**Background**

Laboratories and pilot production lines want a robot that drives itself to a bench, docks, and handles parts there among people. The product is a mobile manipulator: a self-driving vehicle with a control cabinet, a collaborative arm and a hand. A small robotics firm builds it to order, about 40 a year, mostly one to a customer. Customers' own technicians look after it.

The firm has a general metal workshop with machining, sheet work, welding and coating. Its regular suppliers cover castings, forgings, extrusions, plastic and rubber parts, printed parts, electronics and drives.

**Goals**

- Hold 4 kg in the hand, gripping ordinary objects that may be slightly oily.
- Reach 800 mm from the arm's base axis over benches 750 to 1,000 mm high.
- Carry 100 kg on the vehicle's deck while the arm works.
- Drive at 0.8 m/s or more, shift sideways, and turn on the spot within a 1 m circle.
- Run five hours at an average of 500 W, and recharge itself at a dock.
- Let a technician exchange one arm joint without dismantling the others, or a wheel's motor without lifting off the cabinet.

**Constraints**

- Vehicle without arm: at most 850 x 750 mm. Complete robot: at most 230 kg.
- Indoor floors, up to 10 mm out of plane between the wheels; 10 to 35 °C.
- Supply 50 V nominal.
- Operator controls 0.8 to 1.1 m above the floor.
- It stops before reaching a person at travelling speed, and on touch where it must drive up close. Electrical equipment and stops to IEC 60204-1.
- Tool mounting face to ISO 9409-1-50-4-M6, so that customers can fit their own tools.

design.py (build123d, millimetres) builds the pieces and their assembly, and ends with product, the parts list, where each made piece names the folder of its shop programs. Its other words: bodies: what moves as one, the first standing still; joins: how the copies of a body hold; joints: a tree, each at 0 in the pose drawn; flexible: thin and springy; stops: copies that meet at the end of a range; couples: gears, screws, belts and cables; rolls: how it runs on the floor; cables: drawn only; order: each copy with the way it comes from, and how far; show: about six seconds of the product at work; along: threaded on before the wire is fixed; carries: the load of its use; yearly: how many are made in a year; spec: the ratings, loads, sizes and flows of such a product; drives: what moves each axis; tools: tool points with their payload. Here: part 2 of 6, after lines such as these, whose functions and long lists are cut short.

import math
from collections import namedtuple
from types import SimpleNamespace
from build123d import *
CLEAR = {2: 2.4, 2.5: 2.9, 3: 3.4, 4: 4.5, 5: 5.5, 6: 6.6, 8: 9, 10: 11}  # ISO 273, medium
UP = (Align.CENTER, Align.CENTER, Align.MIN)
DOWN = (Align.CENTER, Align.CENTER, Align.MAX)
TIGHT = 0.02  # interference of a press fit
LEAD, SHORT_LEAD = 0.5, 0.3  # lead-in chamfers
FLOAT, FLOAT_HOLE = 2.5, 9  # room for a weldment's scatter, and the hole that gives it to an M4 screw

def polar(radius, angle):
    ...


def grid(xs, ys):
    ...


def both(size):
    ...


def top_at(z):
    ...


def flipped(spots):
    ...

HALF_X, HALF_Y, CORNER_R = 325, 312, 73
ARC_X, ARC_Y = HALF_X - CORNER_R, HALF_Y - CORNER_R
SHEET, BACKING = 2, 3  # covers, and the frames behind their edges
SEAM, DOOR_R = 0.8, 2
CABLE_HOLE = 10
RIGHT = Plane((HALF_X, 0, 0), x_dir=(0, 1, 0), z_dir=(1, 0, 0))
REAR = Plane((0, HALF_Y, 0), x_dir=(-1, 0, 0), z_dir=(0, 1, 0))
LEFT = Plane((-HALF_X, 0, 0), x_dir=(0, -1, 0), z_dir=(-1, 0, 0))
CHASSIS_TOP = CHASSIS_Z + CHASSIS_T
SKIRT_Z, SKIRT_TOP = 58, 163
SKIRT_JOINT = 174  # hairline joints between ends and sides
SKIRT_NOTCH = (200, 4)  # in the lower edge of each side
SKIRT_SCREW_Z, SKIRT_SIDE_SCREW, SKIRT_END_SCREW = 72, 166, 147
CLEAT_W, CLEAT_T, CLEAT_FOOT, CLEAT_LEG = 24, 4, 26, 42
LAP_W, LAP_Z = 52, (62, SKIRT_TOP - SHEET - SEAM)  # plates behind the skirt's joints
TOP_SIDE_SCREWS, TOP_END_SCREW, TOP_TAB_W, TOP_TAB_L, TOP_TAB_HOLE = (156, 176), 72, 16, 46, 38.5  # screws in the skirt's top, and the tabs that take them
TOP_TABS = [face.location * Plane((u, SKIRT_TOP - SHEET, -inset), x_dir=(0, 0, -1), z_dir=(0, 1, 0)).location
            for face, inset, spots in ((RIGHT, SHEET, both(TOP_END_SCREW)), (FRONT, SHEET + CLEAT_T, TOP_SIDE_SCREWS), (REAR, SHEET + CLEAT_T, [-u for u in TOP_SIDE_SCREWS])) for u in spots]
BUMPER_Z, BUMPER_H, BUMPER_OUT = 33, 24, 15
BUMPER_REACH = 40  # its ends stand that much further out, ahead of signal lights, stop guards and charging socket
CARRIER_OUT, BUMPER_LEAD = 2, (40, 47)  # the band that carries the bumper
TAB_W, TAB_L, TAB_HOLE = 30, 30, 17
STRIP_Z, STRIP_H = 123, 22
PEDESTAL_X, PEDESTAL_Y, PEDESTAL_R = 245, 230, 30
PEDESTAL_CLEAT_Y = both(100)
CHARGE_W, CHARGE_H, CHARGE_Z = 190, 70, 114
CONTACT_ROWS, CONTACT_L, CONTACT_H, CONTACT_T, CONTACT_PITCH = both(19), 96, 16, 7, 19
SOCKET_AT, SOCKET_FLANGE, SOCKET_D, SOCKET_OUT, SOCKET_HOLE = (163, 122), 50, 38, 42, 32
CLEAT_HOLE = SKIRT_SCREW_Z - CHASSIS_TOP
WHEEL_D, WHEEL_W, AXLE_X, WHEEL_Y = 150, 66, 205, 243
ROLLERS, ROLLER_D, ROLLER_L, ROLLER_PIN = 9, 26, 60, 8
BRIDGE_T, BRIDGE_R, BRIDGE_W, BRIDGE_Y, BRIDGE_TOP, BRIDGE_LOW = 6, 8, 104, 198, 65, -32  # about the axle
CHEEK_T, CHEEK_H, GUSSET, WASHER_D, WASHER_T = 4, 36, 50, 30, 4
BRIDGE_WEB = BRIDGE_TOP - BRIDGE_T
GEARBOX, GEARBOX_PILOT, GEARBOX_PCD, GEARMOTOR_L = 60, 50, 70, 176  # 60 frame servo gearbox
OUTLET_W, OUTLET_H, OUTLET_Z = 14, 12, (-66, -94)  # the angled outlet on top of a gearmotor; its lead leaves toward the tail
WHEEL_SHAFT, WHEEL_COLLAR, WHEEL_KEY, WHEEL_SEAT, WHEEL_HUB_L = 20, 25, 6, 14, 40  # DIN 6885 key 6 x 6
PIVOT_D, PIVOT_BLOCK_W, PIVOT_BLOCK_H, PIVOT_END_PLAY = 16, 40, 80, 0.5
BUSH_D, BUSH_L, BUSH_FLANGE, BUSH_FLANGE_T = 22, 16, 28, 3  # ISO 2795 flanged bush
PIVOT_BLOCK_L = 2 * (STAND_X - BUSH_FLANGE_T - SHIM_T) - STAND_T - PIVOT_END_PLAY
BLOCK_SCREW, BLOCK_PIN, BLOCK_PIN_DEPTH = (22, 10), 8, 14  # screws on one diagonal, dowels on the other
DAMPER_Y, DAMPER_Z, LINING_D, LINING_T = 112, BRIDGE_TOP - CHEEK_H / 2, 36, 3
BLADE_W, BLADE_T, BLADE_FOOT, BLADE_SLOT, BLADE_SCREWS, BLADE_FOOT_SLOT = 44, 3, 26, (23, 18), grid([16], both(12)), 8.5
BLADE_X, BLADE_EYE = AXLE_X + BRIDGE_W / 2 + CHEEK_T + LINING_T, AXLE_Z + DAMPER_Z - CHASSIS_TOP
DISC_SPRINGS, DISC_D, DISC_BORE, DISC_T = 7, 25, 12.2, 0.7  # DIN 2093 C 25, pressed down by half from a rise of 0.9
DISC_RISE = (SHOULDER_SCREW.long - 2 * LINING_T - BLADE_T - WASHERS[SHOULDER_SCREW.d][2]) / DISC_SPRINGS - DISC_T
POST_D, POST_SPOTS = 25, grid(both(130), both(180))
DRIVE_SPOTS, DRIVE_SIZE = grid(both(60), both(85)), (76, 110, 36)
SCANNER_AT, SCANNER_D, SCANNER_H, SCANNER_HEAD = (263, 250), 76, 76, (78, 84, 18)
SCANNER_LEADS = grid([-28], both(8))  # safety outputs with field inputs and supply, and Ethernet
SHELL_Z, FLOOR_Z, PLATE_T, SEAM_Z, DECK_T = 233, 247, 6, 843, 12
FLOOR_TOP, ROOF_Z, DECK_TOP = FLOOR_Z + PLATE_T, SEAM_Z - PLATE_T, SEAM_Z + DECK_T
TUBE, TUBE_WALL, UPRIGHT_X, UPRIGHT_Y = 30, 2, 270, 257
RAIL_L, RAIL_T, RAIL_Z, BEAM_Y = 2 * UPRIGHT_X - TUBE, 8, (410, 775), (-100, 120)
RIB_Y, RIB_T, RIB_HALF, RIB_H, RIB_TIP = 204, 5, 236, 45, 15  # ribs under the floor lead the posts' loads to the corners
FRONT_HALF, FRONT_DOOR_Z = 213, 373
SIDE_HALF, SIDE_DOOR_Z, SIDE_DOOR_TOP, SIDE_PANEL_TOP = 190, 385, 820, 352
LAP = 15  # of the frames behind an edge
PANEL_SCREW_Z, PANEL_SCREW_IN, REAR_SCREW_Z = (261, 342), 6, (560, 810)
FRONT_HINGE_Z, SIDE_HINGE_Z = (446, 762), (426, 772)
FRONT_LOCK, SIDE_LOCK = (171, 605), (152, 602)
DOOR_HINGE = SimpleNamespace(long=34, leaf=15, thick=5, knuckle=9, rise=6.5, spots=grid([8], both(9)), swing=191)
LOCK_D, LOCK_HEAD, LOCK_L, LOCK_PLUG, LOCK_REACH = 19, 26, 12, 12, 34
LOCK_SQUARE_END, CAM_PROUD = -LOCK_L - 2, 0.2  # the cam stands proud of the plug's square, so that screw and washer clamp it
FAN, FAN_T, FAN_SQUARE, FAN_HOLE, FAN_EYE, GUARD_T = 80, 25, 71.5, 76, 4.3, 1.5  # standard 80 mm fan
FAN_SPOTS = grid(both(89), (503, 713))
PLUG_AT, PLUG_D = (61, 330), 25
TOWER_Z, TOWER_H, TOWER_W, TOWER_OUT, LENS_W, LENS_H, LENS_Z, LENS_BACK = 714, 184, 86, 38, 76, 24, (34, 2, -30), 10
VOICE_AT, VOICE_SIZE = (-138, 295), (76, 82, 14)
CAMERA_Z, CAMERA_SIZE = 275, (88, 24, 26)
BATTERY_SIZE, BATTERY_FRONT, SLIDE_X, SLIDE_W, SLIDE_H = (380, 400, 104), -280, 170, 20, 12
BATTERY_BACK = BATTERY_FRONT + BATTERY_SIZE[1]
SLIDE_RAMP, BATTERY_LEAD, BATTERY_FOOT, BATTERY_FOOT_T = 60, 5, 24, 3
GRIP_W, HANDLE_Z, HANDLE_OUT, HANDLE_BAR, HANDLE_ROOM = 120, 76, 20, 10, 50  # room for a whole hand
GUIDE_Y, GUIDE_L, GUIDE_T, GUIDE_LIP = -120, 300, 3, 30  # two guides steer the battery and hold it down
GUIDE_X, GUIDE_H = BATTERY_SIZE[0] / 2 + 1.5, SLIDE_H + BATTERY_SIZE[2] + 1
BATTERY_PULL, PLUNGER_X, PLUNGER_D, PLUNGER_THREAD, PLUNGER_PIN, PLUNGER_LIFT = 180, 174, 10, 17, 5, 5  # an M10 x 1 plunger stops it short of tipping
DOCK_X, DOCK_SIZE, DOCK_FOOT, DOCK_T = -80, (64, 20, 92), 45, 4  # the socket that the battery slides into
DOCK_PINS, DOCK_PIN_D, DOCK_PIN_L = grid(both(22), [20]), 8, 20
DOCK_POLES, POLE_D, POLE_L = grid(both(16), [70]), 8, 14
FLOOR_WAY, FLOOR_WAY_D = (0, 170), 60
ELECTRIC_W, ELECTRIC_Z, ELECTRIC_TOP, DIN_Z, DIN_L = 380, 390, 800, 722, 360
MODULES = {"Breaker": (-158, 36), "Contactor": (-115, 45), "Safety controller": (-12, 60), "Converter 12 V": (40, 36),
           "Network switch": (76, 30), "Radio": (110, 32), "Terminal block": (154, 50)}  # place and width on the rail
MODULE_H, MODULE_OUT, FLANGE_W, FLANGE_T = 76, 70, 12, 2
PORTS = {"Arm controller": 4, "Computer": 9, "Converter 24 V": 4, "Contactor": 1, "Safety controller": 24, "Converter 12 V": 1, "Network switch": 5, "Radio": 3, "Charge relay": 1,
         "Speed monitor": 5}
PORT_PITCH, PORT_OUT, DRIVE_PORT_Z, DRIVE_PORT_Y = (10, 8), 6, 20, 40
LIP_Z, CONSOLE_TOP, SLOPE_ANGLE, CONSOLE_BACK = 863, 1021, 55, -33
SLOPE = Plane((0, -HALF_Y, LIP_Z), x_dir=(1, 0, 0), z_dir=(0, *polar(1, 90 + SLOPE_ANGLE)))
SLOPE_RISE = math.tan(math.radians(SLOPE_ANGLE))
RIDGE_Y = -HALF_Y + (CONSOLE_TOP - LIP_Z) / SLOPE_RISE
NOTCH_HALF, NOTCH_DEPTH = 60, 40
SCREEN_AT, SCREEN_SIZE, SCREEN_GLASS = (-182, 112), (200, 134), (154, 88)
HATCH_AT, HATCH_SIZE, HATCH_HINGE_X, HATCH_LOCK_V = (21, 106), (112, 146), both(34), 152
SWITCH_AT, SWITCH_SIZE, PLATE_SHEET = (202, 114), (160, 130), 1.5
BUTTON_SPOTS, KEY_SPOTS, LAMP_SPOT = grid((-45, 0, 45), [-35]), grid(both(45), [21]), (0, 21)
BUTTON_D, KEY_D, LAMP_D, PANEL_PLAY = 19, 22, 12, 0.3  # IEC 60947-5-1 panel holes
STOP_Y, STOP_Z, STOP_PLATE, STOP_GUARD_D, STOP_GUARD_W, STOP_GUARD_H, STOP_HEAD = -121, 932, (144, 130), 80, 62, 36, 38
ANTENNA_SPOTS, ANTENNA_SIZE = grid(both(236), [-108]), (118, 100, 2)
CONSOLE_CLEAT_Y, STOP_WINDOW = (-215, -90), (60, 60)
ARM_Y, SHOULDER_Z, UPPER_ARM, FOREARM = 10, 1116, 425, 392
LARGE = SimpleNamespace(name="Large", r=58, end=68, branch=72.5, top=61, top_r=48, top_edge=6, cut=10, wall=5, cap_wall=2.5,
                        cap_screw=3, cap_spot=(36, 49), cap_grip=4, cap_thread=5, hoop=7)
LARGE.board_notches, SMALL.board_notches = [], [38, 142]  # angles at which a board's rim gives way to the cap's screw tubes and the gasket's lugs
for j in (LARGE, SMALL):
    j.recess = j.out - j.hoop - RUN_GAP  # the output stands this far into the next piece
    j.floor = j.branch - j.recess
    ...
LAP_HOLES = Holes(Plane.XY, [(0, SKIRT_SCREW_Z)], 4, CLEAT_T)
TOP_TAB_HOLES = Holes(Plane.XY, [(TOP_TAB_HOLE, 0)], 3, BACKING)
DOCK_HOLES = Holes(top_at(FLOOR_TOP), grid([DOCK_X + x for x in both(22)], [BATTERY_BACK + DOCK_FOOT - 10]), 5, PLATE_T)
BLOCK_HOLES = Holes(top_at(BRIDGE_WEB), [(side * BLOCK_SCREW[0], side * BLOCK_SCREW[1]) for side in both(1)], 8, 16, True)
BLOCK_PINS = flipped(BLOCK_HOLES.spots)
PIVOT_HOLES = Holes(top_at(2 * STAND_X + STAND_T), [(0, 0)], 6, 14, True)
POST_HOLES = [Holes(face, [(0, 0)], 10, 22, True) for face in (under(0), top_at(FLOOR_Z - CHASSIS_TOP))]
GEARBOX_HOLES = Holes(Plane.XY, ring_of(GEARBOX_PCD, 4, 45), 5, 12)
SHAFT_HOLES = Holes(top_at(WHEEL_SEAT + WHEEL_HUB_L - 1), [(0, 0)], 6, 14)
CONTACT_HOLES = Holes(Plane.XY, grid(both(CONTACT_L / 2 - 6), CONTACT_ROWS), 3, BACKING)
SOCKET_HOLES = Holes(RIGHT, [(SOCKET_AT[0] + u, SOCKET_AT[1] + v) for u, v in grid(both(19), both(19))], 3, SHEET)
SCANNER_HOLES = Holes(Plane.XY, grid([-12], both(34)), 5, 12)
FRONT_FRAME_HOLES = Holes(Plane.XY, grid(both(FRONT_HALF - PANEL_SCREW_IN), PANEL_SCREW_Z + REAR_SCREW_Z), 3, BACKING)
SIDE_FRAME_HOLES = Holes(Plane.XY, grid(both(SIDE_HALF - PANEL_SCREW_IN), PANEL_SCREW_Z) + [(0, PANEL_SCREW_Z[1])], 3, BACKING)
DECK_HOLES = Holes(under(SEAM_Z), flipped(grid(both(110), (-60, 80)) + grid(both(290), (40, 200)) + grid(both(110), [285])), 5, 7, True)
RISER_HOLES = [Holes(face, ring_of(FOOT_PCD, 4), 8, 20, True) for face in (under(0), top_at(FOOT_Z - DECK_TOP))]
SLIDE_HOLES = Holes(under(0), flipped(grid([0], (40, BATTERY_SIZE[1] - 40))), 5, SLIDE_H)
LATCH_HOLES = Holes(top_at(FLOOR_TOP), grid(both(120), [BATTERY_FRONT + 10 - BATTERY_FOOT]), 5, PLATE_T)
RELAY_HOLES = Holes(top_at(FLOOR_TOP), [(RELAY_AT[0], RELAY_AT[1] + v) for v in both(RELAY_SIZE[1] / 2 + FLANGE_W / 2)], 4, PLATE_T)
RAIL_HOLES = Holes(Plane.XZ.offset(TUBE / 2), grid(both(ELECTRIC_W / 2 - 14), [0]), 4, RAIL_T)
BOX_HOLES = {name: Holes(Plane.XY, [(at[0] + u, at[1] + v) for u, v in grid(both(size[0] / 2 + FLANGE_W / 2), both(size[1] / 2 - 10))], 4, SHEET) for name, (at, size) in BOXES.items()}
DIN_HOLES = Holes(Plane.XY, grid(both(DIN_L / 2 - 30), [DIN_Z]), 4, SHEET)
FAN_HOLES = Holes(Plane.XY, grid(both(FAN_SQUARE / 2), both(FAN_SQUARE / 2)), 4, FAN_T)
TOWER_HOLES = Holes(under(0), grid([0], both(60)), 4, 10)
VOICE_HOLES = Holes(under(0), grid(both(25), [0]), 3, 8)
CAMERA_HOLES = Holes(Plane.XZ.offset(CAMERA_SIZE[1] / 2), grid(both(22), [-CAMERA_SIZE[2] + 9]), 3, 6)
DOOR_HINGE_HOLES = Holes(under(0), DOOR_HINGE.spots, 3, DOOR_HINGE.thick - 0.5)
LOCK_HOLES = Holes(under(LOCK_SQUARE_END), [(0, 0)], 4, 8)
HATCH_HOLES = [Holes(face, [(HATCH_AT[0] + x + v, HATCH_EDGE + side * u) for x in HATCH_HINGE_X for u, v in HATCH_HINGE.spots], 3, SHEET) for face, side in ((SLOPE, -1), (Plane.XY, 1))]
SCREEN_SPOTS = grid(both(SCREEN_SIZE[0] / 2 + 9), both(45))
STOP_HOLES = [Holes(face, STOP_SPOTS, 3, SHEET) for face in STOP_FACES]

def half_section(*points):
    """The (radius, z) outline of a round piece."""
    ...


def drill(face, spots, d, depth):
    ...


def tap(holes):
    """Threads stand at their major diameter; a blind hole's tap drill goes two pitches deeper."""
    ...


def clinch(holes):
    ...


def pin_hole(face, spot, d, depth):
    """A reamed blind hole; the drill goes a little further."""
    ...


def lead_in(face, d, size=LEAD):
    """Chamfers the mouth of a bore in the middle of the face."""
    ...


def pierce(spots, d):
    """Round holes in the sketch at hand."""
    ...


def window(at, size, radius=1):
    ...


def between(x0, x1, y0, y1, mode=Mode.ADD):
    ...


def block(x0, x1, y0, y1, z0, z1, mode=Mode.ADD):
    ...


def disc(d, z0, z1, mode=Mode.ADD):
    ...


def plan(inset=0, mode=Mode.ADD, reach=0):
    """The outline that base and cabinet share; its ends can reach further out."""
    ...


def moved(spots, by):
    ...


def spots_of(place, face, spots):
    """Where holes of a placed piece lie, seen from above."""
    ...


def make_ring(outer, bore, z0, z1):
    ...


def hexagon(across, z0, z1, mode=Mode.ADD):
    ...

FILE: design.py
def make_damper_blade():
    """It stands on the chassis, between two linings that swing with the axle"""
    with BuildPart() as blade:
        with BuildSketch(Plane.XZ) as section:
            between(0, BLADE_FOOT, 0, BLADE_T)
            between(0, BLADE_T, 0, BLADE_EYE + LINING_D / 2 + 5)
            fillet(section.vertices().sort_by_distance((0, 0, 0))[0], 2 * BLADE_T)
            fillet(section.vertices().sort_by_distance((BLADE_T, BLADE_T, 0))[0], BLADE_T)
        extrude(amount=BLADE_W / 2, both=True)
        with BuildSketch(Plane.YZ):
            with Locations((0, BLADE_EYE)):
                SlotOverall(*BLADE_SLOT, rotation=90)
        extrude(amount=BLADE_T, mode=Mode.SUBTRACT)
        with BuildSketch(), Locations(*BLADE_SCREWS):  # it slides up to the inner lining
            SlotOverall(BLADE_FOOT_SLOT, CLEAR[5])
        extrude(amount=BLADE_T, mode=Mode.SUBTRACT)
    return blade.part


def make_disc_spring():
    with BuildPart() as spring:
        revolve(half_section((DISC_D / 2, 0), (DISC_D / 2, DISC_T), (DISC_BORE / 2, DISC_T + DISC_RISE), (DISC_BORE / 2, DISC_RISE)), Axis.Z)
    return spring.part


PIVOT_ENDS = [Plane((side * PIVOT_BLOCK_L / 2, 0, 0), z_dir=(side, 0, 0)) for side in both(1)]


def make_pivot_block():
    with BuildPart() as pivot:
        block(*both(PIVOT_BLOCK_L / 2), *both(PIVOT_BLOCK_W / 2), BRIDGE_WEB - PIVOT_BLOCK_H, BRIDGE_WEB)
        drill(PIVOT_ENDS[0], [(0, 0)], BUSH_D, PIVOT_BLOCK_L)
        for face in PIVOT_ENDS:
            lead_in(face, BUSH_D)
        tap(BLOCK_HOLES)
        for spot in BLOCK_PINS:
            pin_hole(BLOCK_HOLES.face, spot, BLOCK_PIN - TIGHT, BLOCK_PIN_DEPTH)
    return pivot.part


def make_pivot_bush():
    """Its flange takes the axle's thrust"""
    with BuildPart() as bush:
        disc(BUSH_D + 2 * TIGHT, BUSH_FLANGE_T - BUSH_L, 0)
        disc(BUSH_FLANGE, 0, BUSH_FLANGE_T)
        Hole(PIVOT_D / 2)
    return bush.part


def make_pivot_pin():
    r, length = PIVOT_D / 2 - 0.02, PIVOT_HOLES.face.origin.Z
    with BuildPart() as pin:
        revolve(half_section((0, -4), (10.5, -4), (11, -3.5), (11, 0), (r, 0), (r, length - 1), (r - 1, length), (0, length)), Axis.Z)
        tap(PIVOT_HOLES)
    return pin.part


def make_end_washer():
    return make_ring(WASHER_D, CLEAR[6], 0, WASHER_T)


def make_post():
    r, length = POST_D / 2, FLOOR_Z - CHASSIS_TOP
    with BuildPart() as post:
        revolve(half_section((0, 0), (r - 1, 0), (r, 1), (r, length - 1), (r - 1, length), (0, length)), Axis.Z)
        for holes in POST_HOLES:
            tap(holes)
    return post.part


def make_gearmotor():
    """z runs outward from the mounting face"""
    with BuildPart() as case:
        with BuildSketch():
            RectangleRounded(GEARBOX, GEARBOX, 4)
        extrude(amount=-16)
        disc(GEARBOX - 2, -62, -16)
        with BuildSketch(top_at(-62)) as motor:
            Rectangle(GEARBOX, GEARBOX)
            chamfer(motor.vertices(), 7)
        extrude(amount=62 - GEARMOTOR_L)
        block(-GEARBOX / 2 - OUTLET_H, -GEARBOX / 2, *both(OUTLET_W / 2), *OUTLET_Z)
        disc(GEARBOX_PILOT, 0, 3)
        disc(WHEEL_COLLAR + 0.4, -20, 3, Mode.SUBTRACT)
        tap(GEARBOX_HOLES)
    return case.part


def make_wheel_shaft():
    with BuildPart() as shaft:
        disc(WHEEL_COLLAR, -19.5, WHEEL_SEAT)
        disc(WHEEL_SHAFT - 0.02, WHEEL_SEAT, SHAFT_HOLES.face.origin.Z)
        chamfer(shaft.edges().sort_by(Axis.Z)[-1], LEAD)
        block(0, WHEEL_SHAFT / 2 + 2.5, *both(WHEEL_KEY / 2 - 0.01), WHEEL_SEAT + 4, WHEEL_SEAT + 32)
        tap(SHAFT_HOLES)
    return shaft.part


WHEEL_MID = WHEEL_Y - BRIDGE_Y


def roller_places(hand):
    """Each roller lies at 45 degrees to the wheel's axis."""
    return [Rot(0, 0, 360 * k / ROLLERS) * Pos(WHEEL_D / 2 - ROLLER_D / 2, 0, WHEEL_MID) * Rot(45 * hand, 0, 0) for k in range(ROLLERS)]


def make_wheel_hub(hand):
    near, far = WHEEL_MID - WHEEL_W / 2, WHEEL_MID + WHEEL_W / 2
    with BuildPart() as hub:
        with Locations(*roller_places(hand)):
            Cylinder(ROLLER_PIN / 2, 2 * WHEEL_W)
        disc(2 * WHEEL_D, near + 1, far - 1, Mode.INTERSECT)
        for z in (near, far - 3):
            disc(WHEEL_D - 4, z, z + 3)
        disc(60, near, far)
        disc(30, near, WHEEL_SEAT, Mode.SUBTRACT)
        disc(44, WHEEL_SEAT + WHEEL_HUB_L, far, Mode.SUBTRACT)
        Hole(WHEEL_SHAFT / 2)
        block(0, WHEEL_SHAFT / 2 + 2.8, *both(WHEEL_KEY / 2), near, far, Mode.SUBTRACT)
    return hub.part


def make_roller():
    end, bore = ROLLER_L / 2, ROLLER_PIN / 2 + 0.1
    with BuildPart() as roller:
        with BuildSketch(Plane.XZ):
            with BuildLine():
                Polyline((9.4, end), (bore, end), (bore, -end), (9.4, -end))
                ThreePointArc((9.4, -end), (ROLLER_D / 2, 0), (9.4, end))
            make_face()
        revolve(axis=Axis.Z)
    return roller.part


def port_spots(piece, wide):
    columns = min(int(wide // PORT_PITCH[0]), 6)
    return [(PORT_PITCH[0] * (k % columns - (columns - 1) / 2), PORT_PITCH[1] * (k // columns - 2)) for k in range(PORTS.get(piece, 0))]


def plugs(face, spots, wide=9, high=7):
    """Sockets with their plugs in; a cut corner keys each."""
    for spot in spots:
        with BuildSketch(face.offset(-3)) as plug:
            with Locations(spot):
                Rectangle(wide, high)
            chamfer(plug.vertices().sort_by(Axis((0, 0, 0), (1, 1, 0)))[-1], 1.2)
        extrude(plug.sketch, amount=PORT_OUT + 3)


def make_wheel_drive():
    x, y = DRIVE_SIZE[0] / 2, DRIVE_SIZE[1] / 2
    with BuildPart() as drive:
        add(make_box_unit(DRIVE_SIZE, along_x=False))
        for side in both(1):
            plugs(Plane((side * x, 0, 0), x_dir=(0, side, 0), z_dir=(side, 0, 0)), grid((0, *both(DRIVE_PORT_Y)), [DRIVE_PORT_Z]), 20, 10)
            plugs(Plane((0, side * y, 0), x_dir=(-side, 0, 0), z_dir=(0, side, 0)), grid(both(x / 2), [DRIVE_PORT_Z]), 20, 12)
    return drive.part


def make_box_unit(size, piece=None, along_x=True):
    """A bought controller, drive or converter with two mounting flanges and a ribbed lid"""
    x, y, height = size[0] / 2, size[1] / 2, size[2]
    with BuildPart() as unit:
        block(*both(x), *both(y), 0, height)
        block(*both(x + FLANGE_W * along_x), *both(y + FLANGE_W * (not along_x)), 0, FLANGE_T)
        for k in range(-2, 3):
            block(k * x / 3 - 2, k * x / 3 + 2, *both(0.7 * y), height - 3, height, Mode.SUBTRACT)
        drill(top_at(FLANGE_T), grid(both(x + FLANGE_W / 2), both(y - 10)) if along_x else grid([0], both(y + FLANGE_W / 2)), CLEAR[4], FLANGE_T)
        plugs(top_at(height), port_spots(piece, size[0]))
    return unit.part


def wrap(x_from, z0, z1, inset=0, sheet=SHEET, reach=0):
    """The sheet that runs round the +x end of the outline."""
    with BuildSketch(top_at(z0)) as section:
        plan(inset, reach=reach)
        plan(inset + sheet, Mode.SUBTRACT, reach)
        between(inset - HALF_X - reach, x_from, *both(HALF_Y - inset), Mode.SUBTRACT)
    extrude(section.sketch, amount=z1 - z0)


def make_skirt_end(charging):
    with BuildPart() as skirt:
        wrap(SKIRT_JOINT, SKIRT_Z, SKIRT_TOP)
        for side in both(1):
            block(ARC_X, HALF_X, side * ARC_Y, side * HALF_Y, STRIP_Z, STRIP_Z + STRIP_H, Mode.SUBTRACT)
        drill(RIGHT, grid(both(SKIRT_END_SCREW), [SKIRT_SCREW_Z]), CLEAR[4], SHEET)
        if charging:
            with BuildSketch(RIGHT):
                with Locations((0, CHARGE_Z)):
                    RectangleRounded(CHARGE_W, CHARGE_H, 10)
            extrude(amount=-SHEET, mode=Mode.SUBTRACT)
            drill(RIGHT, [SOCKET_AT], SOCKET_HOLE, SHEET)
            clinch(SOCKET_HOLES)
    return skirt.part


def make_skirt_side():
    with BuildPart() as side:
        with BuildSketch():
            between(*both(SKIRT_JOINT - SEAM / 2), SKIRT_Z, SKIRT_TOP)
            window((0, SKIRT_Z), (SKIRT_NOTCH[0], 2 * SKIRT_NOTCH[1]), 3)
            pierce(grid(both(SKIRT_SIDE_SCREW), [SKIRT_SCREW_Z]), CLEAR[4])
        extrude(amount=-SHEET)
    return side.part


def make_skirt_lap():
    """Welded in an end of the skirt; the side is screwed to it"""
    with BuildPart() as lap:
        with BuildSketch():
            between(*both(LAP_W / 2), *LAP_Z)
        extrude(amount=-CLEAT_T)
        tap(LAP_HOLES)
    return lap.part


def make_skirt_tab():
    """Welded in an end of the skirt; the top is screwed to it"""
    with BuildPart() as tab:
        with BuildSketch():
            between(0, TOP_TAB_L, *both(TOP_TAB_W / 2))
        extrude(amount=-BACKING)
        tap(TOP_TAB_HOLES)
    return tab.part


def make_skirt_top():
    with BuildPart() as top:
        with BuildSketch(top_at(SKIRT_TOP)):
            plan(SHEET + SEAM)
            window((0, 0), (2 * PEDESTAL_X - 30, 2 * PEDESTAL_Y - 30), PEDESTAL_R)
            pierce([spot for turn in (0, 180) for place in TOP_TABS for spot in spots_of(Rot(0, 0, turn) * place, Plane.XY, TOP_TAB_HOLES.spots)], CLEAR[3] + 0.5)
        extrude(amount=-SHEET)
    return top.part


def make_pedestal():
    with BuildPart() as half:
        with BuildSketch(top_at(SKIRT_TOP)):
            RectangleRounded(2 * PEDESTAL_X, 2 * PEDESTAL_Y, PEDESTAL_R)
            RectangleRounded(2 * (PEDESTAL_X - SHEET), 2 * (PEDESTAL_Y - SHEET), PEDESTAL_R - SHEET, mode=Mode.SUBTRACT)
            between(-PEDESTAL_X, 0, *both(PEDESTAL_Y), Mode.SUBTRACT)
        extrude(amount=FLOOR_Z - SKIRT_TOP - 1)
    return half.part


def make_charge_plate():
    with BuildPart() as plate:
        with BuildSketch():
            RectangleRounded(CHARGE_W + 12, CHARGE_H + 10, 10)
            pierce(grid([0], CONTACT_ROWS), CABLE_HOLE)
        extrude(amount=-BACKING)
        tap(CONTACT_HOLES)
    return plate.part


def contact_spots():
    return grid([CONTACT_PITCH * (k - 1.5) for k in range(4)], [0])


def make_contact_bar():
    with BuildPart() as bar:
        with BuildSketch():
            RectangleRounded(CONTACT_L, CONTACT_H, 3)
            pierce(grid(both(CONTACT_L / 2 - 6), [0]), CLEAR[3])
        extrude(amount=CONTACT_T)
        add(make_contacts(), mode=Mode.SUBTRACT)
        disc(7, 0, 2, Mode.SUBTRACT)
    return bar.part


def make_contacts():
    with BuildPart() as contacts:
        block(*both(2 * CONTACT_PITCH - 4), *both(4), 1, 2)
        with Locations(*[(x, y, 2) for x, y in contact_spots()]):
            Cylinder(4, CONTACT_T, align=UP)
    return contacts.part


def make_charge_socket():
    with BuildPart() as socket:
        with BuildSketch():
            RectangleRounded(SOCKET_FLANGE, SOCKET_FLANGE, 4)
            pierce(moved(SOCKET_HOLES.spots, (-SOCKET_AT[0], -SOCKET_AT[1])), CLEAR[3])
        extrude(amount=4)
        disc(SOCKET_HOLE - 1, -16, 0)
        disc(SOCKET_D - 6, 4, 22)
        disc(SOCKET_D, 22, SOCKET_OUT)
        chamfer(socket.edges().sort_by(Axis.Z)[-1], 3)
    return socket.part


def make_corner_light():
    with BuildPart() as light:
        low, high, r = STRIP_Z + 0.1, STRIP_Z + STRIP_H - 0.1, CORNER_R
        revolve(half_section((r - 8, low), (r, low), (r, low - 2), (r + 0.8, low - 2), (r + 0.8, high + 2), (r, high + 2), (r, high), (r - 8, high)), Axis.Z, 90)
        block(0.1, 2 * r, 0.1, 2 * r, 0, SKIRT_TOP, Mode.INTERSECT)
        for side in both(1):  # ends that let it in along the corner's diagonal
            with Locations(Rot(0, 0, 45) * Pos(0, side * ((r - SHEET) / math.sqrt(2) + 9.8), (low + high) / 2)):
                Box(4 * r, 20, STRIP_H + 6, mode=Mode.SUBTRACT)
    return light.part


def make_carrier():
    with BuildPart() as half:
        wrap(0, BUMPER_Z, BUMPER_Z + BUMPER_H, -CARRIER_OUT, BACKING, BUMPER_REACH)
        drill(REAR.offset(CARRIER_OUT), [(-BUMPER_LEAD[0], BUMPER_LEAD[1])], CABLE_HOLE, BACKING)
    return half.part


def make_carrier_tab(wide=TAB_W, reach=0):
    """It reaches from the bumper's carrier under the chassis"""
    with BuildPart() as tab:
        with BuildSketch() as outline:
            between(-CARRIER_OUT - reach, TAB_L - CARRIER_OUT, *both(wide / 2))
            fillet(outline.vertices(), 2)
            pierce([(TAB_HOLE, 0)], CLEAR[5] + 0.5)
        extrude(amount=-BACKING)
    return tab.part


def make_bumper():
    with BuildPart() as bumper:
        with BuildSketch(top_at(BUMPER_Z)):
            plan(-BUMPER_OUT, reach=BUMPER_REACH)
        extrude(amount=BUMPER_H)
        fillet(bumper.edges().filter_by(Axis.Z, reverse=True), 10)
        with BuildSketch(top_at(BUMPER_Z)):
            plan(-CARRIER_OUT, reach=BUMPER_REACH)
        extrude(amount=BUMPER_H, mode=Mode.SUBTRACT)
    return bumper.part


def make_scanner():
    """It hangs under the floor; x points out of the corner."""
    deep, wide, high = SCANNER_HEAD
    with BuildPart() as scanner:
        block(-36, deep - 36, *both(wide / 2), -high, 0)
        fillet(scanner.edges().filter_by(Axis.Z), 6)
        r = SCANNER_D / 2
        revolve(half_section((0, -high), (r - 3, -high), (r - 3, -high - 22), (r - 6, 14 - SCANNER_H), (r, 12 - SCANNER_H), (r, 2 - SCANNER_H), (r - 2, -SCANNER_H), (0, -SCANNER_H)), Axis.Z)
        tap(SCANNER_HOLES)
    return scanner.part


# ================================================================ cabinet
SCANNER_PLACES = [Rot(0, 0, turn) * Pos(*SCANNER_AT, FLOOR_Z) * Rot(0, 0, 45) for turn in (0, 180)]
SLIDE_PLACES = [Pos(x, BATTERY_FRONT, FLOOR_TOP) for x in both(SLIDE_X)]
CAMERA_PLACES = [face.location * Pos(0, CAMERA_Z, 0) for face in (RIGHT, LEFT)]


def make_floor():
    with BuildPart() as floor:
        with BuildSketch(top_at(FLOOR_Z)):
            plan(SHEET + 0.2)
            pierce(POST_SPOTS, CLEAR[10])
            pierce([FLOOR_WAY], FLOOR_WAY_D)
            pierce(grid(both(PEDESTAL_X - SHEET - CLEAT_HOLE), PEDESTAL_CLEAT_Y), FLOAT_HOLE)
            window((0, -25), (290, 260), 30)
            for place in SCANNER_PLACES:
                pierce(spots_of(place, Plane.XY, SCANNER_HOLES.spots), CLEAR[5] + 0.5)
                pierce(spots_of(place, Plane.XY, SCANNER_LEADS), CABLE_HOLE)
            for place in SLIDE_PLACES:
                pierce(spots_of(place, SLIDE_HOLES.face, SLIDE_HOLES.spots), CLEAR[5] + 0.5)
            for place in CAMERA_PLACES:
                pierce(spots_of(place, CAMERA_HOLES.face, CAMERA_HOLES.spots), CLEAR[3])
        extrude(amount=PLATE_T)
        for holes in (DOCK_HOLES, LATCH_HOLES, RELAY_HOLES):
            tap(holes)
    return floor.part


def make_floor_rib():
    half = [(POST_SPOTS[-1][0] + POST_D, -RIB_H), (RIB_HALF, -RIB_TIP), (RIB_HALF, 0)]
    with BuildPart() as rib:
        with BuildSketch(Plane.XZ):
            Polygon(*half, *[(-x, z) for x, z in half[::-1]], align=None)
        extrude(amount=RIB_T / 2, both=True)
    return rib.part


def console_cleat_spots():
    return grid(both(HALF_X - SHEET - CLEAT_HOLE), CONSOLE_CLEAT_Y)


CONSOLE_WAY = ((0, -205), (520, 150))


def make_roof():
    with BuildPart() as roof:
        with BuildSketch(top_at(ROOF_Z)):
            plan(SHEET + 0.2)
            window((0, ARM_Y), (170, 170), 20)
            window(*CONSOLE_WAY, 30)
            window((0, 207), (470, 126), 20)
            for x in both(200):
                window((x, ARM_Y), (130, 160), 20)
            pierce(flipped(DECK_HOLES.spots), CLEAR[5] + 0.5)
            pierce(console_cleat_spots(), FLOAT_HOLE)
        extrude(amount=PLATE_T)
    return roof.part


def square_tube(face, length):
    with BuildSketch(face) as section:
        RectangleRounded(TUBE, TUBE, 2 * TUBE_WALL)
        RectangleRounded(TUBE - 2 * TUBE_WALL, TUBE - 2 * TUBE_WALL, TUBE_WALL, mode=Mode.SUBTRACT)
    extrude(section.sketch, amount=length / 2, both=True)


def make_upright():
    with BuildPart() as upright:
        square_tube(Plane.XY, ROOF_Z - FLOOR_TOP)
    return upright.part


def make_beam():
    with BuildPart() as beam:
        square_tube(Plane.YZ, RAIL_L)
    return beam.part


def make_rail():
    with BuildPart() as rail:
        block(*both(RAIL_L / 2), -TUBE / 2, RAIL_T - TUBE / 2, *both(TUBE / 2))
        tap(RAIL_HOLES)
    return rail.part


def hinge_spots(seam, heights, side):
    """Screws of the fixed leaves (side -1) or of the door's leaves (side 1)."""
    return [(seam + side * u, z + v) for z in heights for u, v in DOOR_HINGE.spots]


def make_side_shell():
    with BuildPart() as shell:
        wrap(FRONT_HALF + SEAM / 2, SHELL_Z, SEAM_Z - SEAM)
        block(ARC_X, HALF_X, ARC_Y, HALF_Y, SHELL_Z, FLOOR_Z, Mode.SUBTRACT)  # notch over the scanner
        with BuildSketch(RIGHT):
            between(*both(SIDE_HALF + SEAM), SIDE_DOOR_Z - 1, SIDE_DOOR_TOP + 1)
            between(*both(SIDE_HALF + SEAM), SHELL_Z, SIDE_PANEL_TOP + SEAM)
        extrude(amount=-SHEET, mode=Mode.SUBTRACT)
        drill(RIGHT, hinge_spots(-SIDE_HALF, SIDE_HINGE_Z, -1), CLEAR[3], SHEET)
        drill(REAR, hinge_spots(-FRONT_HALF, FRONT_HINGE_Z, -1), CLEAR[3], SHEET)
    return shell.part


def make_front_frame():
    with BuildPart() as frame:
        with BuildSketch():
            between(*both(FRONT_HALF + LAP), FLOOR_TOP, ROOF_Z)
            between(*both(FRONT_HALF - LAP), FLOOR_TOP, ROOF_Z - LAP, Mode.SUBTRACT)
            pierce(hinge_spots(-FRONT_HALF, FRONT_HINGE_Z, -1), CLEAR[3])
            pierce(hinge_spots(-FRONT_HALF, FRONT_HINGE_Z, 1), 8)
        extrude(amount=-BACKING)
        tap(FRONT_FRAME_HOLES)
    return frame.part


def make_side_frame():
    with BuildPart() as frame:
        with BuildSketch():
            between(*both(SIDE_HALF + LAP), FLOOR_TOP, ROOF_Z)
            between(*both(SIDE_HALF - LAP), SIDE_DOOR_Z + LAP, SIDE_DOOR_TOP - LAP, Mode.SUBTRACT)
            between(*both(SIDE_HALF - LAP), FLOOR_TOP, SIDE_PANEL_TOP - 18, Mode.SUBTRACT)
            pierce(hinge_spots(-SIDE_HALF, SIDE_HINGE_Z, -1), CLEAR[3])
            pierce(hinge_spots(-SIDE_HALF, SIDE_HINGE_Z, 1), 8)
        extrude(amount=-BACKING)
        tap(SIDE_FRAME_HOLES)
    return frame.part


def lock_hole(at):
    """A round hole with two flats keeps the lock from turning."""
    with BuildSketch() as hole:
        with Locations(at):
            Circle(LOCK_D / 2 + 0.1)
            Rectangle(LOCK_D - 2.8, 2 * LOCK_D, mode=Mode.INTERSECT)
    add(hole.sketch, mode=Mode.SUBTRACT)

def make_front_door():
    with BuildPart() as door:
        with BuildSketch() as outline:
            between(*both(FRONT_HALF - SEAM), FRONT_DOOR_Z + SEAM, SEAM_Z - 1)
            fillet(outline.vertices(), DOOR_R)
            pierce(FAN_SPOTS, FAN_HOLE)
            pierce([spot for at in FAN_SPOTS for spot in moved(FAN_HOLES.spots, at)], CLEAR[4])
            pierce(hinge_spots(-FRONT_HALF, FRONT_HINGE_Z, 1), CLEAR[3])
            lock_hole(FRONT_LOCK)
        extrude(amount=-SHEET)
    return door.part


def make_side_door():
    with BuildPart() as door:
        with BuildSketch() as outline:
            between(*both(SIDE_HALF - SEAM), SIDE_DOOR_Z, SIDE_DOOR_TOP)
            fillet(outline.vertices(), DOOR_R)
            pierce(moved(TOWER_HOLES.spots, (0, TOWER_Z)), CLEAR[4])
            pierce([(0, TOWER_Z)], CABLE_HOLE)
            pierce(hinge_spots(-SIDE_HALF, SIDE_HINGE_Z, 1), CLEAR[3])
            lock_hole(SIDE_LOCK)
        extrude(amount=-SHEET)
    return door.part


FRONT_PANEL_SPOTS = [spot for spot in FRONT_FRAME_HOLES.spots if spot[1] in PANEL_SCREW_Z]


def make_front_panel():
    with BuildPart() as panel:
        with BuildSketch():
            between(*both(FRONT_HALF - SEAM / 2), SHELL_Z, FRONT_DOOR_Z - SEAM)
            pierce(FRONT_PANEL_SPOTS, CLEAR[3])
            pierce([PLUG_AT], PLUG_D)
        extrude(amount=-SHEET)
    return panel.part


def make_side_panel(voice):
    with BuildPart() as panel:
        with BuildSketch():
            between(*both(SIDE_HALF), SHELL_Z, SIDE_PANEL_TOP)
            pierce(SIDE_FRAME_HOLES.spots, CLEAR[3])
            with Locations((0, CAMERA_Z)):
                SlotOverall(CAMERA_SIZE[0] + 1, CAMERA_SIZE[1] + 1, mode=Mode.SUBTRACT)
            if voice:
                pierce(moved(VOICE_HOLES.spots, VOICE_AT), CLEAR[3])
                pierce([VOICE_AT], CABLE_HOLE)
        extrude(amount=-SHEET)
    return panel.part


def make_rear_panel():
    with BuildPart() as panel:
        with BuildSketch():
            between(*both(FRONT_HALF - SEAM / 2), SHELL_Z, SEAM_Z - SEAM)
            pierce(FRONT_FRAME_HOLES.spots, CLEAR[3])
            with Locations((0, 330)), GridLocations(110, 14, 3, 7):  # air inlet
                SlotOverall(90, 6, mode=Mode.SUBTRACT)
        extrude(amount=-SHEET)
    return panel.part


def make_leaf(h, moving):
    """A leaf of a surface hinge; the pin stands over the seam, along y."""
    side, third = (1 if moving else -1), h.long / 6
    with BuildPart() as leaf:
        block(side * 0.5, side * h.leaf, *both(h.long / 2), 0, h.thick)
        with Locations(Pos(0, 0, h.rise) * Rot(90, 0, 0)):
            Cylinder(h.knuckle / 2 + 0.1, h.long, mode=Mode.SUBTRACT)
        for y0, y1 in [both(third - 0.05)] if moving else [(third, h.long / 2), (-h.long / 2, -third)]:
            block(side * 0.5, side * (h.knuckle / 2 + 0.2), y0, y1, 0, min(h.thick + 1, h.rise))
            with Locations(Pos(0, (y0 + y1) / 2, h.rise) * Rot(90, 0, 0)):
                Cylinder(h.knuckle / 2, y1 - y0)
        with Locations(Pos(0, 0, h.rise) * Rot(90, 0, 0)):
            Cylinder(h.knuckle / 5 + 0.03 * moving, h.long, mode=Mode.SUBTRACT if moving else Mode.ADD)
        spots = [(side * u, v) for u, v in h.spots]
        if h is DOOR_HINGE:
            tap(DOOR_HINGE_HOLES._replace(spots=spots))
        else:
            drill(top_at(h.thick), spots, CLEAR[3], h.thick)
    return leaf.part


def make_lock_body():
    with BuildPart() as body:
        disc(LOCK_D, -LOCK_L, 0)
        block(*both(LOCK_D / 2 - 1.5), *both(LOCK_D), -LOCK_L, 0, Mode.INTERSECT)
        revolve(half_section((0, 0), (LOCK_HEAD / 2, 0), (LOCK_HEAD / 2, 2), (LOCK_HEAD / 2 - 3, 6), (0, 6)), Axis.Z)
        Hole(LOCK_PLUG / 2 + 0.05)
        disc(LOCK_PLUG + 3.2, 4, 6, Mode.SUBTRACT)
    return body.part


def make_lock_plug():
    with BuildPart() as plug:
        disc(LOCK_PLUG, -LOCK_L - 0.2, 4.1)
        disc(LOCK_PLUG + 3, 4.1, 6)
        block(*both(4), *both(4), LOCK_SQUARE_END, -LOCK_L)
        block(*both(0.8), *both(4), 0, 6, Mode.SUBTRACT)
        tap(LOCK_HOLES)
    return plug.part


def make_lock_cam():
    """It rides up behind the frame on its lead-in; its crank is set with pliers until it draws the door tight."""
    low, high = -LOCK_L - 0.2, -SHEET - BACKING - 0.05
    with BuildPart() as cam:
        with BuildSketch(Plane.XZ):
            Polygon((-8, low - 2), (19.5, low - 2), (19.5, high - 2), (LOCK_REACH, high - 2), (LOCK_REACH, high), (17.5, high), (17.5, low), (-8, low), align=None)
        extrude(amount=8, both=True)
        chamfer(cam.edges().filter_by(Axis.X).group_by(Axis.Z)[-1], 1)  # lead-in
        block(*both(4.02), *both(4.02), low - 2, low, Mode.SUBTRACT)
    return cam.part


def make_fan_frame():
    with BuildPart() as frame:
        with BuildSketch():
            RectangleRounded(FAN, FAN, 4)
            Circle(FAN_HOLE / 2 + 0.5, mode=Mode.SUBTRACT)
        extrude(amount=-FAN_T)
        disc(30, -3, 0)
        with Locations((0, 0, -1.5)), PolarLocations(26, 4, 20):
            Box(26, 3, 3)
        disc(4, -FAN_T + 4, -3)
        drill(FAN_HOLES.face, FAN_HOLES.spots, FAN_EYE, FAN_T)
    return frame.part


def make_fan_rotor():
    with BuildPart() as rotor:
        with Locations((0, 0, -14)), PolarLocations(24, 7):
            Box(24, 22, 1.2, rotation=(40, 0, 0))
        disc(FAN_HOLE - 2, -FAN_T + 1, -4, Mode.INTERSECT)
        disc(32, -FAN_T + 2, -4)
        disc(4.1, -FAN_T + 3.5, -4, Mode.SUBTRACT)
    return rotor.part


def make_fan_guard():
    with BuildPart() as guard:
        with BuildSketch():
            for r in (27, 14):
                Circle(r + 0.75)
                Circle(r - 0.75, mode=Mode.SUBTRACT)
            with PolarLocations(32, 4, 45):
                Rectangle(36, 1.5)
            with Locations(*FAN_HOLES.spots):
                Circle(4)
            pierce(FAN_HOLES.spots, CLEAR[4])
        extrude(amount=-GUARD_T)
    return guard.part


def tower_slice(grow, back):
    with BuildSketch(Plane.XZ) as section:
        Ellipse(TOWER_W / 2 + grow, TOWER_OUT + grow)
        between(*both(TOWER_W), -TOWER_W, back, Mode.SUBTRACT)
    extrude(section.sketch, amount=TOWER_H / 2, both=True)


def lens_windows(heights, mode):
    with BuildSketch(top_at(LENS_BACK)) as windows:
        with Locations(*grid([0], heights)):
            SlotOverall(LENS_W, LENS_H)
    extrude(windows.sketch, amount=TOWER_OUT, mode=mode)


def make_tower():
    with BuildPart() as tower:
        tower_slice(0, 0)
        disc(TOWER_H, 0, TOWER_W, Mode.INTERSECT)  # arched ends
        lens_windows(LENS_Z, Mode.SUBTRACT)
        tap(TOWER_HOLES)
    return tower.part


def make_lens():
    with BuildPart() as lens:
        tower_slice(2, LENS_BACK)
        lens_windows([0], Mode.INTERSECT)
    return lens.part


def make_voice_unit():
    wide, high, deep = VOICE_SIZE
    with BuildPart() as unit:
        with BuildSketch():
            RectangleRounded(wide, high, 5)
        extrude(amount=deep)
        with Locations(Pos(0, 0, deep) * Rot(0, 0, -40)), GridLocations(0, 13, 1, 8):
            Box(2 * high, 5, 6, mode=Mode.SUBTRACT)
        tap(VOICE_HOLES)
    return unit.part


def make_camera():
    with BuildPart() as camera:
        with BuildSketch():
            SlotOverall(*CAMERA_SIZE[:2])
        extrude(amount=-CAMERA_SIZE[2])
        drill(Plane.XY, grid((-30, -12, 8, 28), [0]), 10, 0.6)
        tap(CAMERA_HOLES)
    return camera.part


CAMERA_LIFT = CAMERA_Z - CAMERA_SIZE[1] / 2 - FLOOR_TOP


def make_hole_plug():
    r = PLUG_D / 2 - 0.05
    with BuildPart() as plug:
        revolve(half_section((0, 0), (r - 1.3, 0), (r - 1.3, -9.5), (r - 0.5, -9.5), (r + 0.5, -SHEET - 1), (r + 0.5, -SHEET - 0.05), (r, -SHEET - 0.05), (r, 0),
                             (r + 2.5, 0), (r + 2.5, 1.2), (0, 1.5)), Axis.Z)
        with Locations((0, 0, -0.5)), PolarLocations(r, 6):  # slots between the fingers
            Box(6, 2.3, 9, align=DOWN, mode=Mode.SUBTRACT)
    return plug.part


def make_slide():
    """The battery climbs the ramps of two of these, and slides on them"""
    length, ramp = BATTERY_SIZE[1], SLIDE_H * math.tan(math.radians(SLIDE_RAMP))
    with BuildPart() as slide:
        with BuildSketch(Plane.YZ):
            Polygon((-ramp, 0), (length, 0), (length, SLIDE_H), (0, SLIDE_H), align=None)
        extrude(amount=SLIDE_W / 2, both=True)
        tap(SLIDE_HOLES)
    return slide.part


def make_battery_guide():
    """It stands beside the battery, and its lip reaches over the lid"""
    top = GUIDE_H + GUIDE_T
    with BuildPart() as guide:
        with BuildSketch(Plane.XZ) as section:
            between(GUIDE_X, GUIDE_X + GUIDE_T, 0, top)
            between(GUIDE_X - GUIDE_LIP, GUIDE_X + GUIDE_T, GUIDE_H, top)
            fillet(section.vertices().sort_by_distance((GUIDE_X + GUIDE_T, top, 0))[0], 2 * GUIDE_T)
            fillet(section.vertices().sort_by_distance((GUIDE_X, GUIDE_H, 0))[0], GUIDE_T)
        extrude(amount=GUIDE_L / 2, both=True)
        with BuildSketch(Plane.YZ.offset(GUIDE_X)):
            with Locations(*grid(both(GUIDE_L / 4 - 5), [GUIDE_H / 2])):
                RectangleRounded(GUIDE_L / 2 - 30, GUIDE_H - 48, 15)
        extrude(amount=GUIDE_T, mode=Mode.SUBTRACT)
        drill(top_at(top), [(PLUNGER_X, 0)], PLUNGER_D, GUIDE_T)
    return guide.part


def make_plunger_body():
    with BuildPart() as body:
        disc(PLUNGER_D, 0, PLUNGER_THREAD)
        hexagon(13, PLUNGER_THREAD, PLUNGER_THREAD + 6)
        Hole(PLUNGER_PIN / 2 + 0.03)
        disc(PLUNGER_PIN + 2.2, 2, 5 + PLUNGER_LIFT, Mode.SUBTRACT)  # room of the pin's collar
    return body.part


def make_plunger_pin():
    """Lifted and given a quarter turn, it stays up while the battery comes out or goes in"""
    r, knob = PLUNGER_PIN / 2, PLUNGER_THREAD + 6
    with BuildPart() as pin:
        revolve(half_section((0, -PLUNGER_LIFT), (r - SHORT_LEAD, -PLUNGER_LIFT), (r, SHORT_LEAD - PLUNGER_LIFT), (r, 3), (r + 1, 3), (r + 1, 5), (r, 5), (r, knob),
                             (6.5, knob), (6.5, knob + 8), (10.5, knob + 12), (10.5, knob + 16), (6, knob + 20), (0, knob + 20)), Axis.Z)
    return pin.part


def make_battery():
    wide, deep, high = BATTERY_SIZE
    top, stop, latch = SLIDE_H + high, GUIDE_Y - BATTERY_FRONT, SLIDE_X - SLIDE_W - 10
    with BuildPart() as battery:
        block(*both(wide / 2), 0, deep, SLIDE_H, top)
        fillet(battery.edges().filter_by(Axis.Y), BATTERY_LEAD + 1)
        chamfer(battery.faces().sort_by(Axis.Y)[-1].edges(), BATTERY_LEAD)
        block(*both(latch), -BATTERY_FOOT_T, 0, 0, 40)
        block(*both(latch), -BATTERY_FOOT, 0, 0, BATTERY_FOOT_T)  # foot for the two retaining screws
        chamfer(battery.faces().sort_by(Axis.Z)[0].edges().sort_by(Axis.Y)[-1], 2)
        drill(top_at(BATTERY_FOOT_T), moved(LATCH_HOLES.spots, (0, -BATTERY_FRONT)), CLEAR[5], BATTERY_FOOT_T)
        block(*both(GRIP_W / 2 + HANDLE_BAR), -HANDLE_OUT, 0, HANDLE_Z - 6, HANDLE_Z + 6)  # handle over a recess
        block(*both(GRIP_W / 2), HANDLE_BAR - HANDLE_OUT, HANDLE_BAR - HANDLE_OUT + HANDLE_ROOM, HANDLE_Z - 32, HANDLE_Z + 32, Mode.SUBTRACT)
        for side in both(1):  # lifting grips at its centre of gravity
            block(side * (wide / 2 - 35), side * wide / 2, (deep - GRIP_W) / 2, (deep + GRIP_W) / 2, 50, 86, Mode.SUBTRACT)
        block(-PLUNGER_X - 5, 5 - PLUNGER_X, stop - PLUNGER_PIN, stop + BATTERY_PULL + PLUNGER_PIN / 2, top - PLUNGER_LIFT, top, Mode.SUBTRACT)  # the plunger's groove
        drill(Plane.XZ.offset(-deep + DOCK_PIN_L + 2), moved(DOCK_PINS, (DOCK_X, 0)), DOCK_PIN_D + 2, DOCK_PIN_L + 2)
        drill(Plane.XZ.offset(-deep + POLE_L + 1), moved(DOCK_POLES, (DOCK_X, 0)), POLE_D, POLE_L + 1)
    return battery.part


def make_battery_socket():
    """Two guide pins find the battery, and the poles float 2 mm; y runs away from the battery"""
    wide, deep, high = DOCK_SIZE
    with BuildPart() as socket:
        block(*both(wide / 2), 0, deep, 0, high)
        block(*both(wide / 2), 0, DOCK_FOOT, 0, DOCK_T)
        with Locations(Plane.XZ), Locations(*DOCK_PINS):
            Cylinder(DOCK_PIN_D / 2, DOCK_PIN_L, align=UP)
        chamfer(socket.edges().group_by(Axis.Y)[0], 2)
        drill(top_at(DOCK_T), moved(DOCK_HOLES.spots, (-DOCK_X, -BATTERY_BACK)), CLEAR[5], DOCK_T)
        drill(Plane.XZ, DOCK_POLES, POLE_D, POLE_L)  # it has charge, on/off and CAN pins besides
    return socket.part


def make_electric_plate():
    with BuildPart() as plate:
        with BuildSketch():
            between(*both(ELECTRIC_W / 2), ELECTRIC_Z, ELECTRIC_TOP)
            pierce(grid([x for x, _ in RAIL_HOLES.spots], RAIL_Z), CLEAR[4])
        extrude(amount=-SHEET)
        for holes in (*BOX_HOLES.values(), DIN_HOLES):
            clinch(holes)
    return plate.part


def make_din_rail():
    """EN 60715 top hat, 35 x 7.5"""
    with BuildPart() as rail:
        block(*both(DIN_L / 2), *both(13.5), 0, 7.5)
        block(*both(DIN_L / 2), *both(17.5), 6.5, 7.5)
        block(*both(DIN_L / 2), *both(12.5), 1, 7.5, Mode.SUBTRACT)
        drill(top_at(1), moved(DIN_HOLES.spots, (0, -DIN_Z)), CLEAR[4], 1)
    return rail.part


def make_module(piece):
    """A device that clips on the rail"""
    _, width = MODULES[piece]
    with BuildPart() as module:
        block(*both(width / 2), *both(MODULE_H / 2), 3, MODULE_OUT - 18)
        block(*both(width / 2), *both(22), 3, MODULE_OUT)
        block(*both(width), *both(17.5), 6.5, 7.5, Mode.SUBTRACT)
        block(*both(width), *both(15.5), 3, 7, Mode.SUBTRACT)
        plugs(top_at(MODULE_OUT), port_spots(piece, width))
    return module.part


# ================================================================ deck and console
def make_deck():
    with BuildSketch() as inside:  # the console drops over this
        plan(SHEET + FLOAT)
    with BuildPart() as deck:
        with BuildSketch(top_at(SEAM_Z)):
            plan()
            between(*both(HALF_X), -HALF_Y, CONSOLE_BACK + 0.3, Mode.SUBTRACT)
            add(inside.sketch)
            window(*CONSOLE_WAY, 30)
            pierce([(0, ARM_Y)], LARGE.branch_bore)
            pierce(moved(RISER_HOLES[0].spots, (0, ARM_Y)), CLEAR[8])
        extrude(amount=DECK_T)
        drill(top_at(DECK_TOP), console_cleat_spots(), FLOAT_HOLE, DECK_T)
        tap(DECK_HOLES)
    return deck.part


def band_top(angle):
    """Height of the band under the slope, that far round the corner from the front."""
    y = -ARC_Y - (CORNER_R - 0.8 * SHEET) * math.cos(math.radians(angle))
    return LIP_Z + (y + HALF_Y) * SLOPE_RISE - SHEET / math.cos(math.radians(SLOPE_ANGLE)) - 0.1


def band_corner(side):
    sections = []
    for angle in range(0, 91, 15):
        c, s = polar(1, angle)
        with BuildSketch(Plane((side * ARC_X, -ARC_Y, 0), x_dir=(side * s, -c, 0), z_dir=(-c, -side * s, 0))) as section:
            between(CORNER_R - SHEET, CORNER_R, SEAM_Z, band_top(angle))
        sections.append(section.sketch.face())
    return sections


def make_console_band():
    top = CONSOLE_TOP - SHEET
    ridge = -ARC_Y + (top - band_top(90)) / SLOPE_RISE
    with BuildPart() as band:
        block(*both(ARC_X), -HALF_Y, SHEET - HALF_Y, SEAM_Z, band_top(0))
        for side in both(1):
            with BuildSketch(Plane.YZ.offset(side * (HALF_X - SHEET / 2))) as cheek:
                Polygon((-ARC_Y, SEAM_Z), (CONSOLE_BACK, SEAM_Z), (CONSOLE_BACK, top), (ridge, top), (-ARC_Y, band_top(90)), align=None)
                fillet(cheek.vertices().group_by(Axis.Y)[-1].sort_by(Axis.X)[0], 2 * SHEET)
                window((STOP_Y, STOP_Z), STOP_WINDOW, 6)
            extrude(amount=SHEET / 2, both=True)
            loft(band_corner(side))
        for holes in STOP_HOLES:
            clinch(holes)
    return band.part


def notch_path(inset=0):
    """The console's back edge, round the arm's foot, from left to right."""
    y, shift = CONSOLE_BACK - inset, inset * math.tan(math.radians(22.5))
    half = [(HALF_X - inset, y), (NOTCH_HALF + NOTCH_DEPTH + shift, y), (NOTCH_HALF + shift, y - NOTCH_DEPTH)]
    return [(-x, y) for x, y in half] + half[::-1]


def slope_outline():
    """The slope as it lies flat: its lower corners follow the round corners of the cabinet."""
    rise, length = CORNER_R / math.cos(math.radians(SLOPE_ANGLE)), (CONSOLE_TOP - LIP_Z) / math.sin(math.radians(SLOPE_ANGLE))
    with BuildSketch(SLOPE) as outline:
        between(*both(ARC_X), 0, rise)
        with Locations(*grid(both(ARC_X), [rise])):
            Ellipse(CORNER_R, rise)
        between(*both(HALF_X), rise, length + 2 * rise)
    return outline.sketch


def make_console_top():
    with BuildPart() as top:
        with BuildSketch(Plane.YZ) as section:
            with BuildLine() as line:
                FilletPolyline((-HALF_Y, LIP_Z), (RIDGE_Y, CONSOLE_TOP), (CONSOLE_BACK, CONSOLE_TOP), radius=2 * SHEET)
                offset(amount=SHEET, side=Side.RIGHT)
            make_face()
        extrude(amount=HALF_X, both=True)
        extrude(slope_outline(), amount=-3 * HALF_X, mode=Mode.INTERSECT)
        with BuildSketch(top_at(CONSOLE_TOP)):
            Polygon(*notch_path()[1:-1], align=None)
            with Locations(*ANTENNA_SPOTS):
                Circle(CABLE_HOLE / 2)
        extrude(amount=SHEET, both=True, mode=Mode.SUBTRACT)
        with BuildSketch(SLOPE) as openings:
            with Locations(SCREEN_AT):
                Rectangle(SCREEN_SIZE[0] + SEAM, SCREEN_SIZE[1] + SEAM)
            with Locations(HATCH_AT):
                Rectangle(HATCH_SIZE[0] + SEAM, HATCH_SIZE[1] + SEAM)
        extrude(amount=-SHEET, mode=Mode.SUBTRACT)
        for spots, d in CONTROLS:
            drill(SLOPE, moved(spots, SWITCH_AT), d + PANEL_PLAY, SHEET)
        drill(SLOPE, moved(SCREEN_SPOTS, SCREEN_AT), 3, SHEET)
        clinch(HATCH_HOLES[0])
    return top.part


CONTROLS = ((BUTTON_SPOTS, BUTTON_D), (KEY_SPOTS, KEY_D), ([LAMP_SPOT], LAMP_D))


def make_console_back():
    with BuildPart() as back:
        with BuildSketch(top_at(DECK_TOP)):
            path = notch_path(SHEET / 2)
            path[0], path[-1] = (SHEET - HALF_X, path[0][1]), (HALF_X - SHEET, path[0][1])
            with BuildLine() as line:
                FilletPolyline(*path, radius=1.5 * SHEET)
            trace(line_width=SHEET)
        extrude(amount=CONSOLE_TOP - SHEET - DECK_TOP, dir=(0, 0, 1))
    return back.part


def make_hatch():
    with BuildPart() as hatch:
        with BuildSketch():
            with Locations(HATCH_AT):
                RectangleRounded(HATCH_SIZE[0] - SEAM, HATCH_SIZE[1] - SEAM, DOOR_R)
            lock_hole((HATCH_AT[0], HATCH_LOCK_V))
        extrude(amount=-SHEET)
        clinch(HATCH_HOLES[1])
    return hatch.part


def make_hatch_stop():
    with BuildPart() as stop:
        with BuildSketch():
            RectangleRounded(HATCH_SIZE[0] - 20, 12, 1)
        extrude(amount=-BACKING)
    return stop.part


def make_switch_plate():
    with BuildPart() as plate:
        with BuildSketch():
            RectangleRounded(*SWITCH_SIZE, 1)
            for spots, d in CONTROLS:
                pierce(spots, d + PANEL_PLAY)
        extrude(amount=PLATE_SHEET)
    return plate.part


def make_control(d, key=False):
    """A push button, key switch or lamp for a round panel hole."""
    r = d / 2
    with BuildPart() as control:
        revolve(half_section((0, -30), (r - 1.5, -30), (r - 1.5, -14), (r, -14), (r, 0), (r + 3, 0), (r + 3, 2), (r + 1.5, 4 + 3 * key), (r - 1.5, 4 + 3 * key), (r - 1.5, 3), (r - 2, 3),
                             (r - 2, 4.5 + 2 * key), (0, 4.5 + 2 * key)), Axis.Z)
        if key:
            block(*both(1), *both(4), 6, 14)
            with Locations(Pos(0, 0, 21) * Rot(0, 90, 0)):
                Cylinder(10, 2.5)
    return control.part


def make_screen():
    with BuildPart() as screen:
        block(*both(SCREEN_SIZE[0] / 2), *both(SCREEN_SIZE[1] / 2), -26, 0)
        block(*both(SCREEN_GLASS[0] / 2), *both(SCREEN_GLASS[1] / 2), -1.5, 0, Mode.SUBTRACT)  # the glass lies back in its bezel
        block(*both(SCREEN_SIZE[0] / 2 + 16), *both(SCREEN_SIZE[1] / 2 - 8), -SHEET - 2, -SHEET)
        drill(top_at(-SHEET), SCREEN_SPOTS, CLEAR[3], 2)
    return screen.part


def make_antenna():
    with BuildPart() as antenna:
        with BuildSketch():
            RectangleRounded(*ANTENNA_SIZE[:2], 2)
        extrude(amount=ANTENNA_SIZE[2])
    return antenna.part
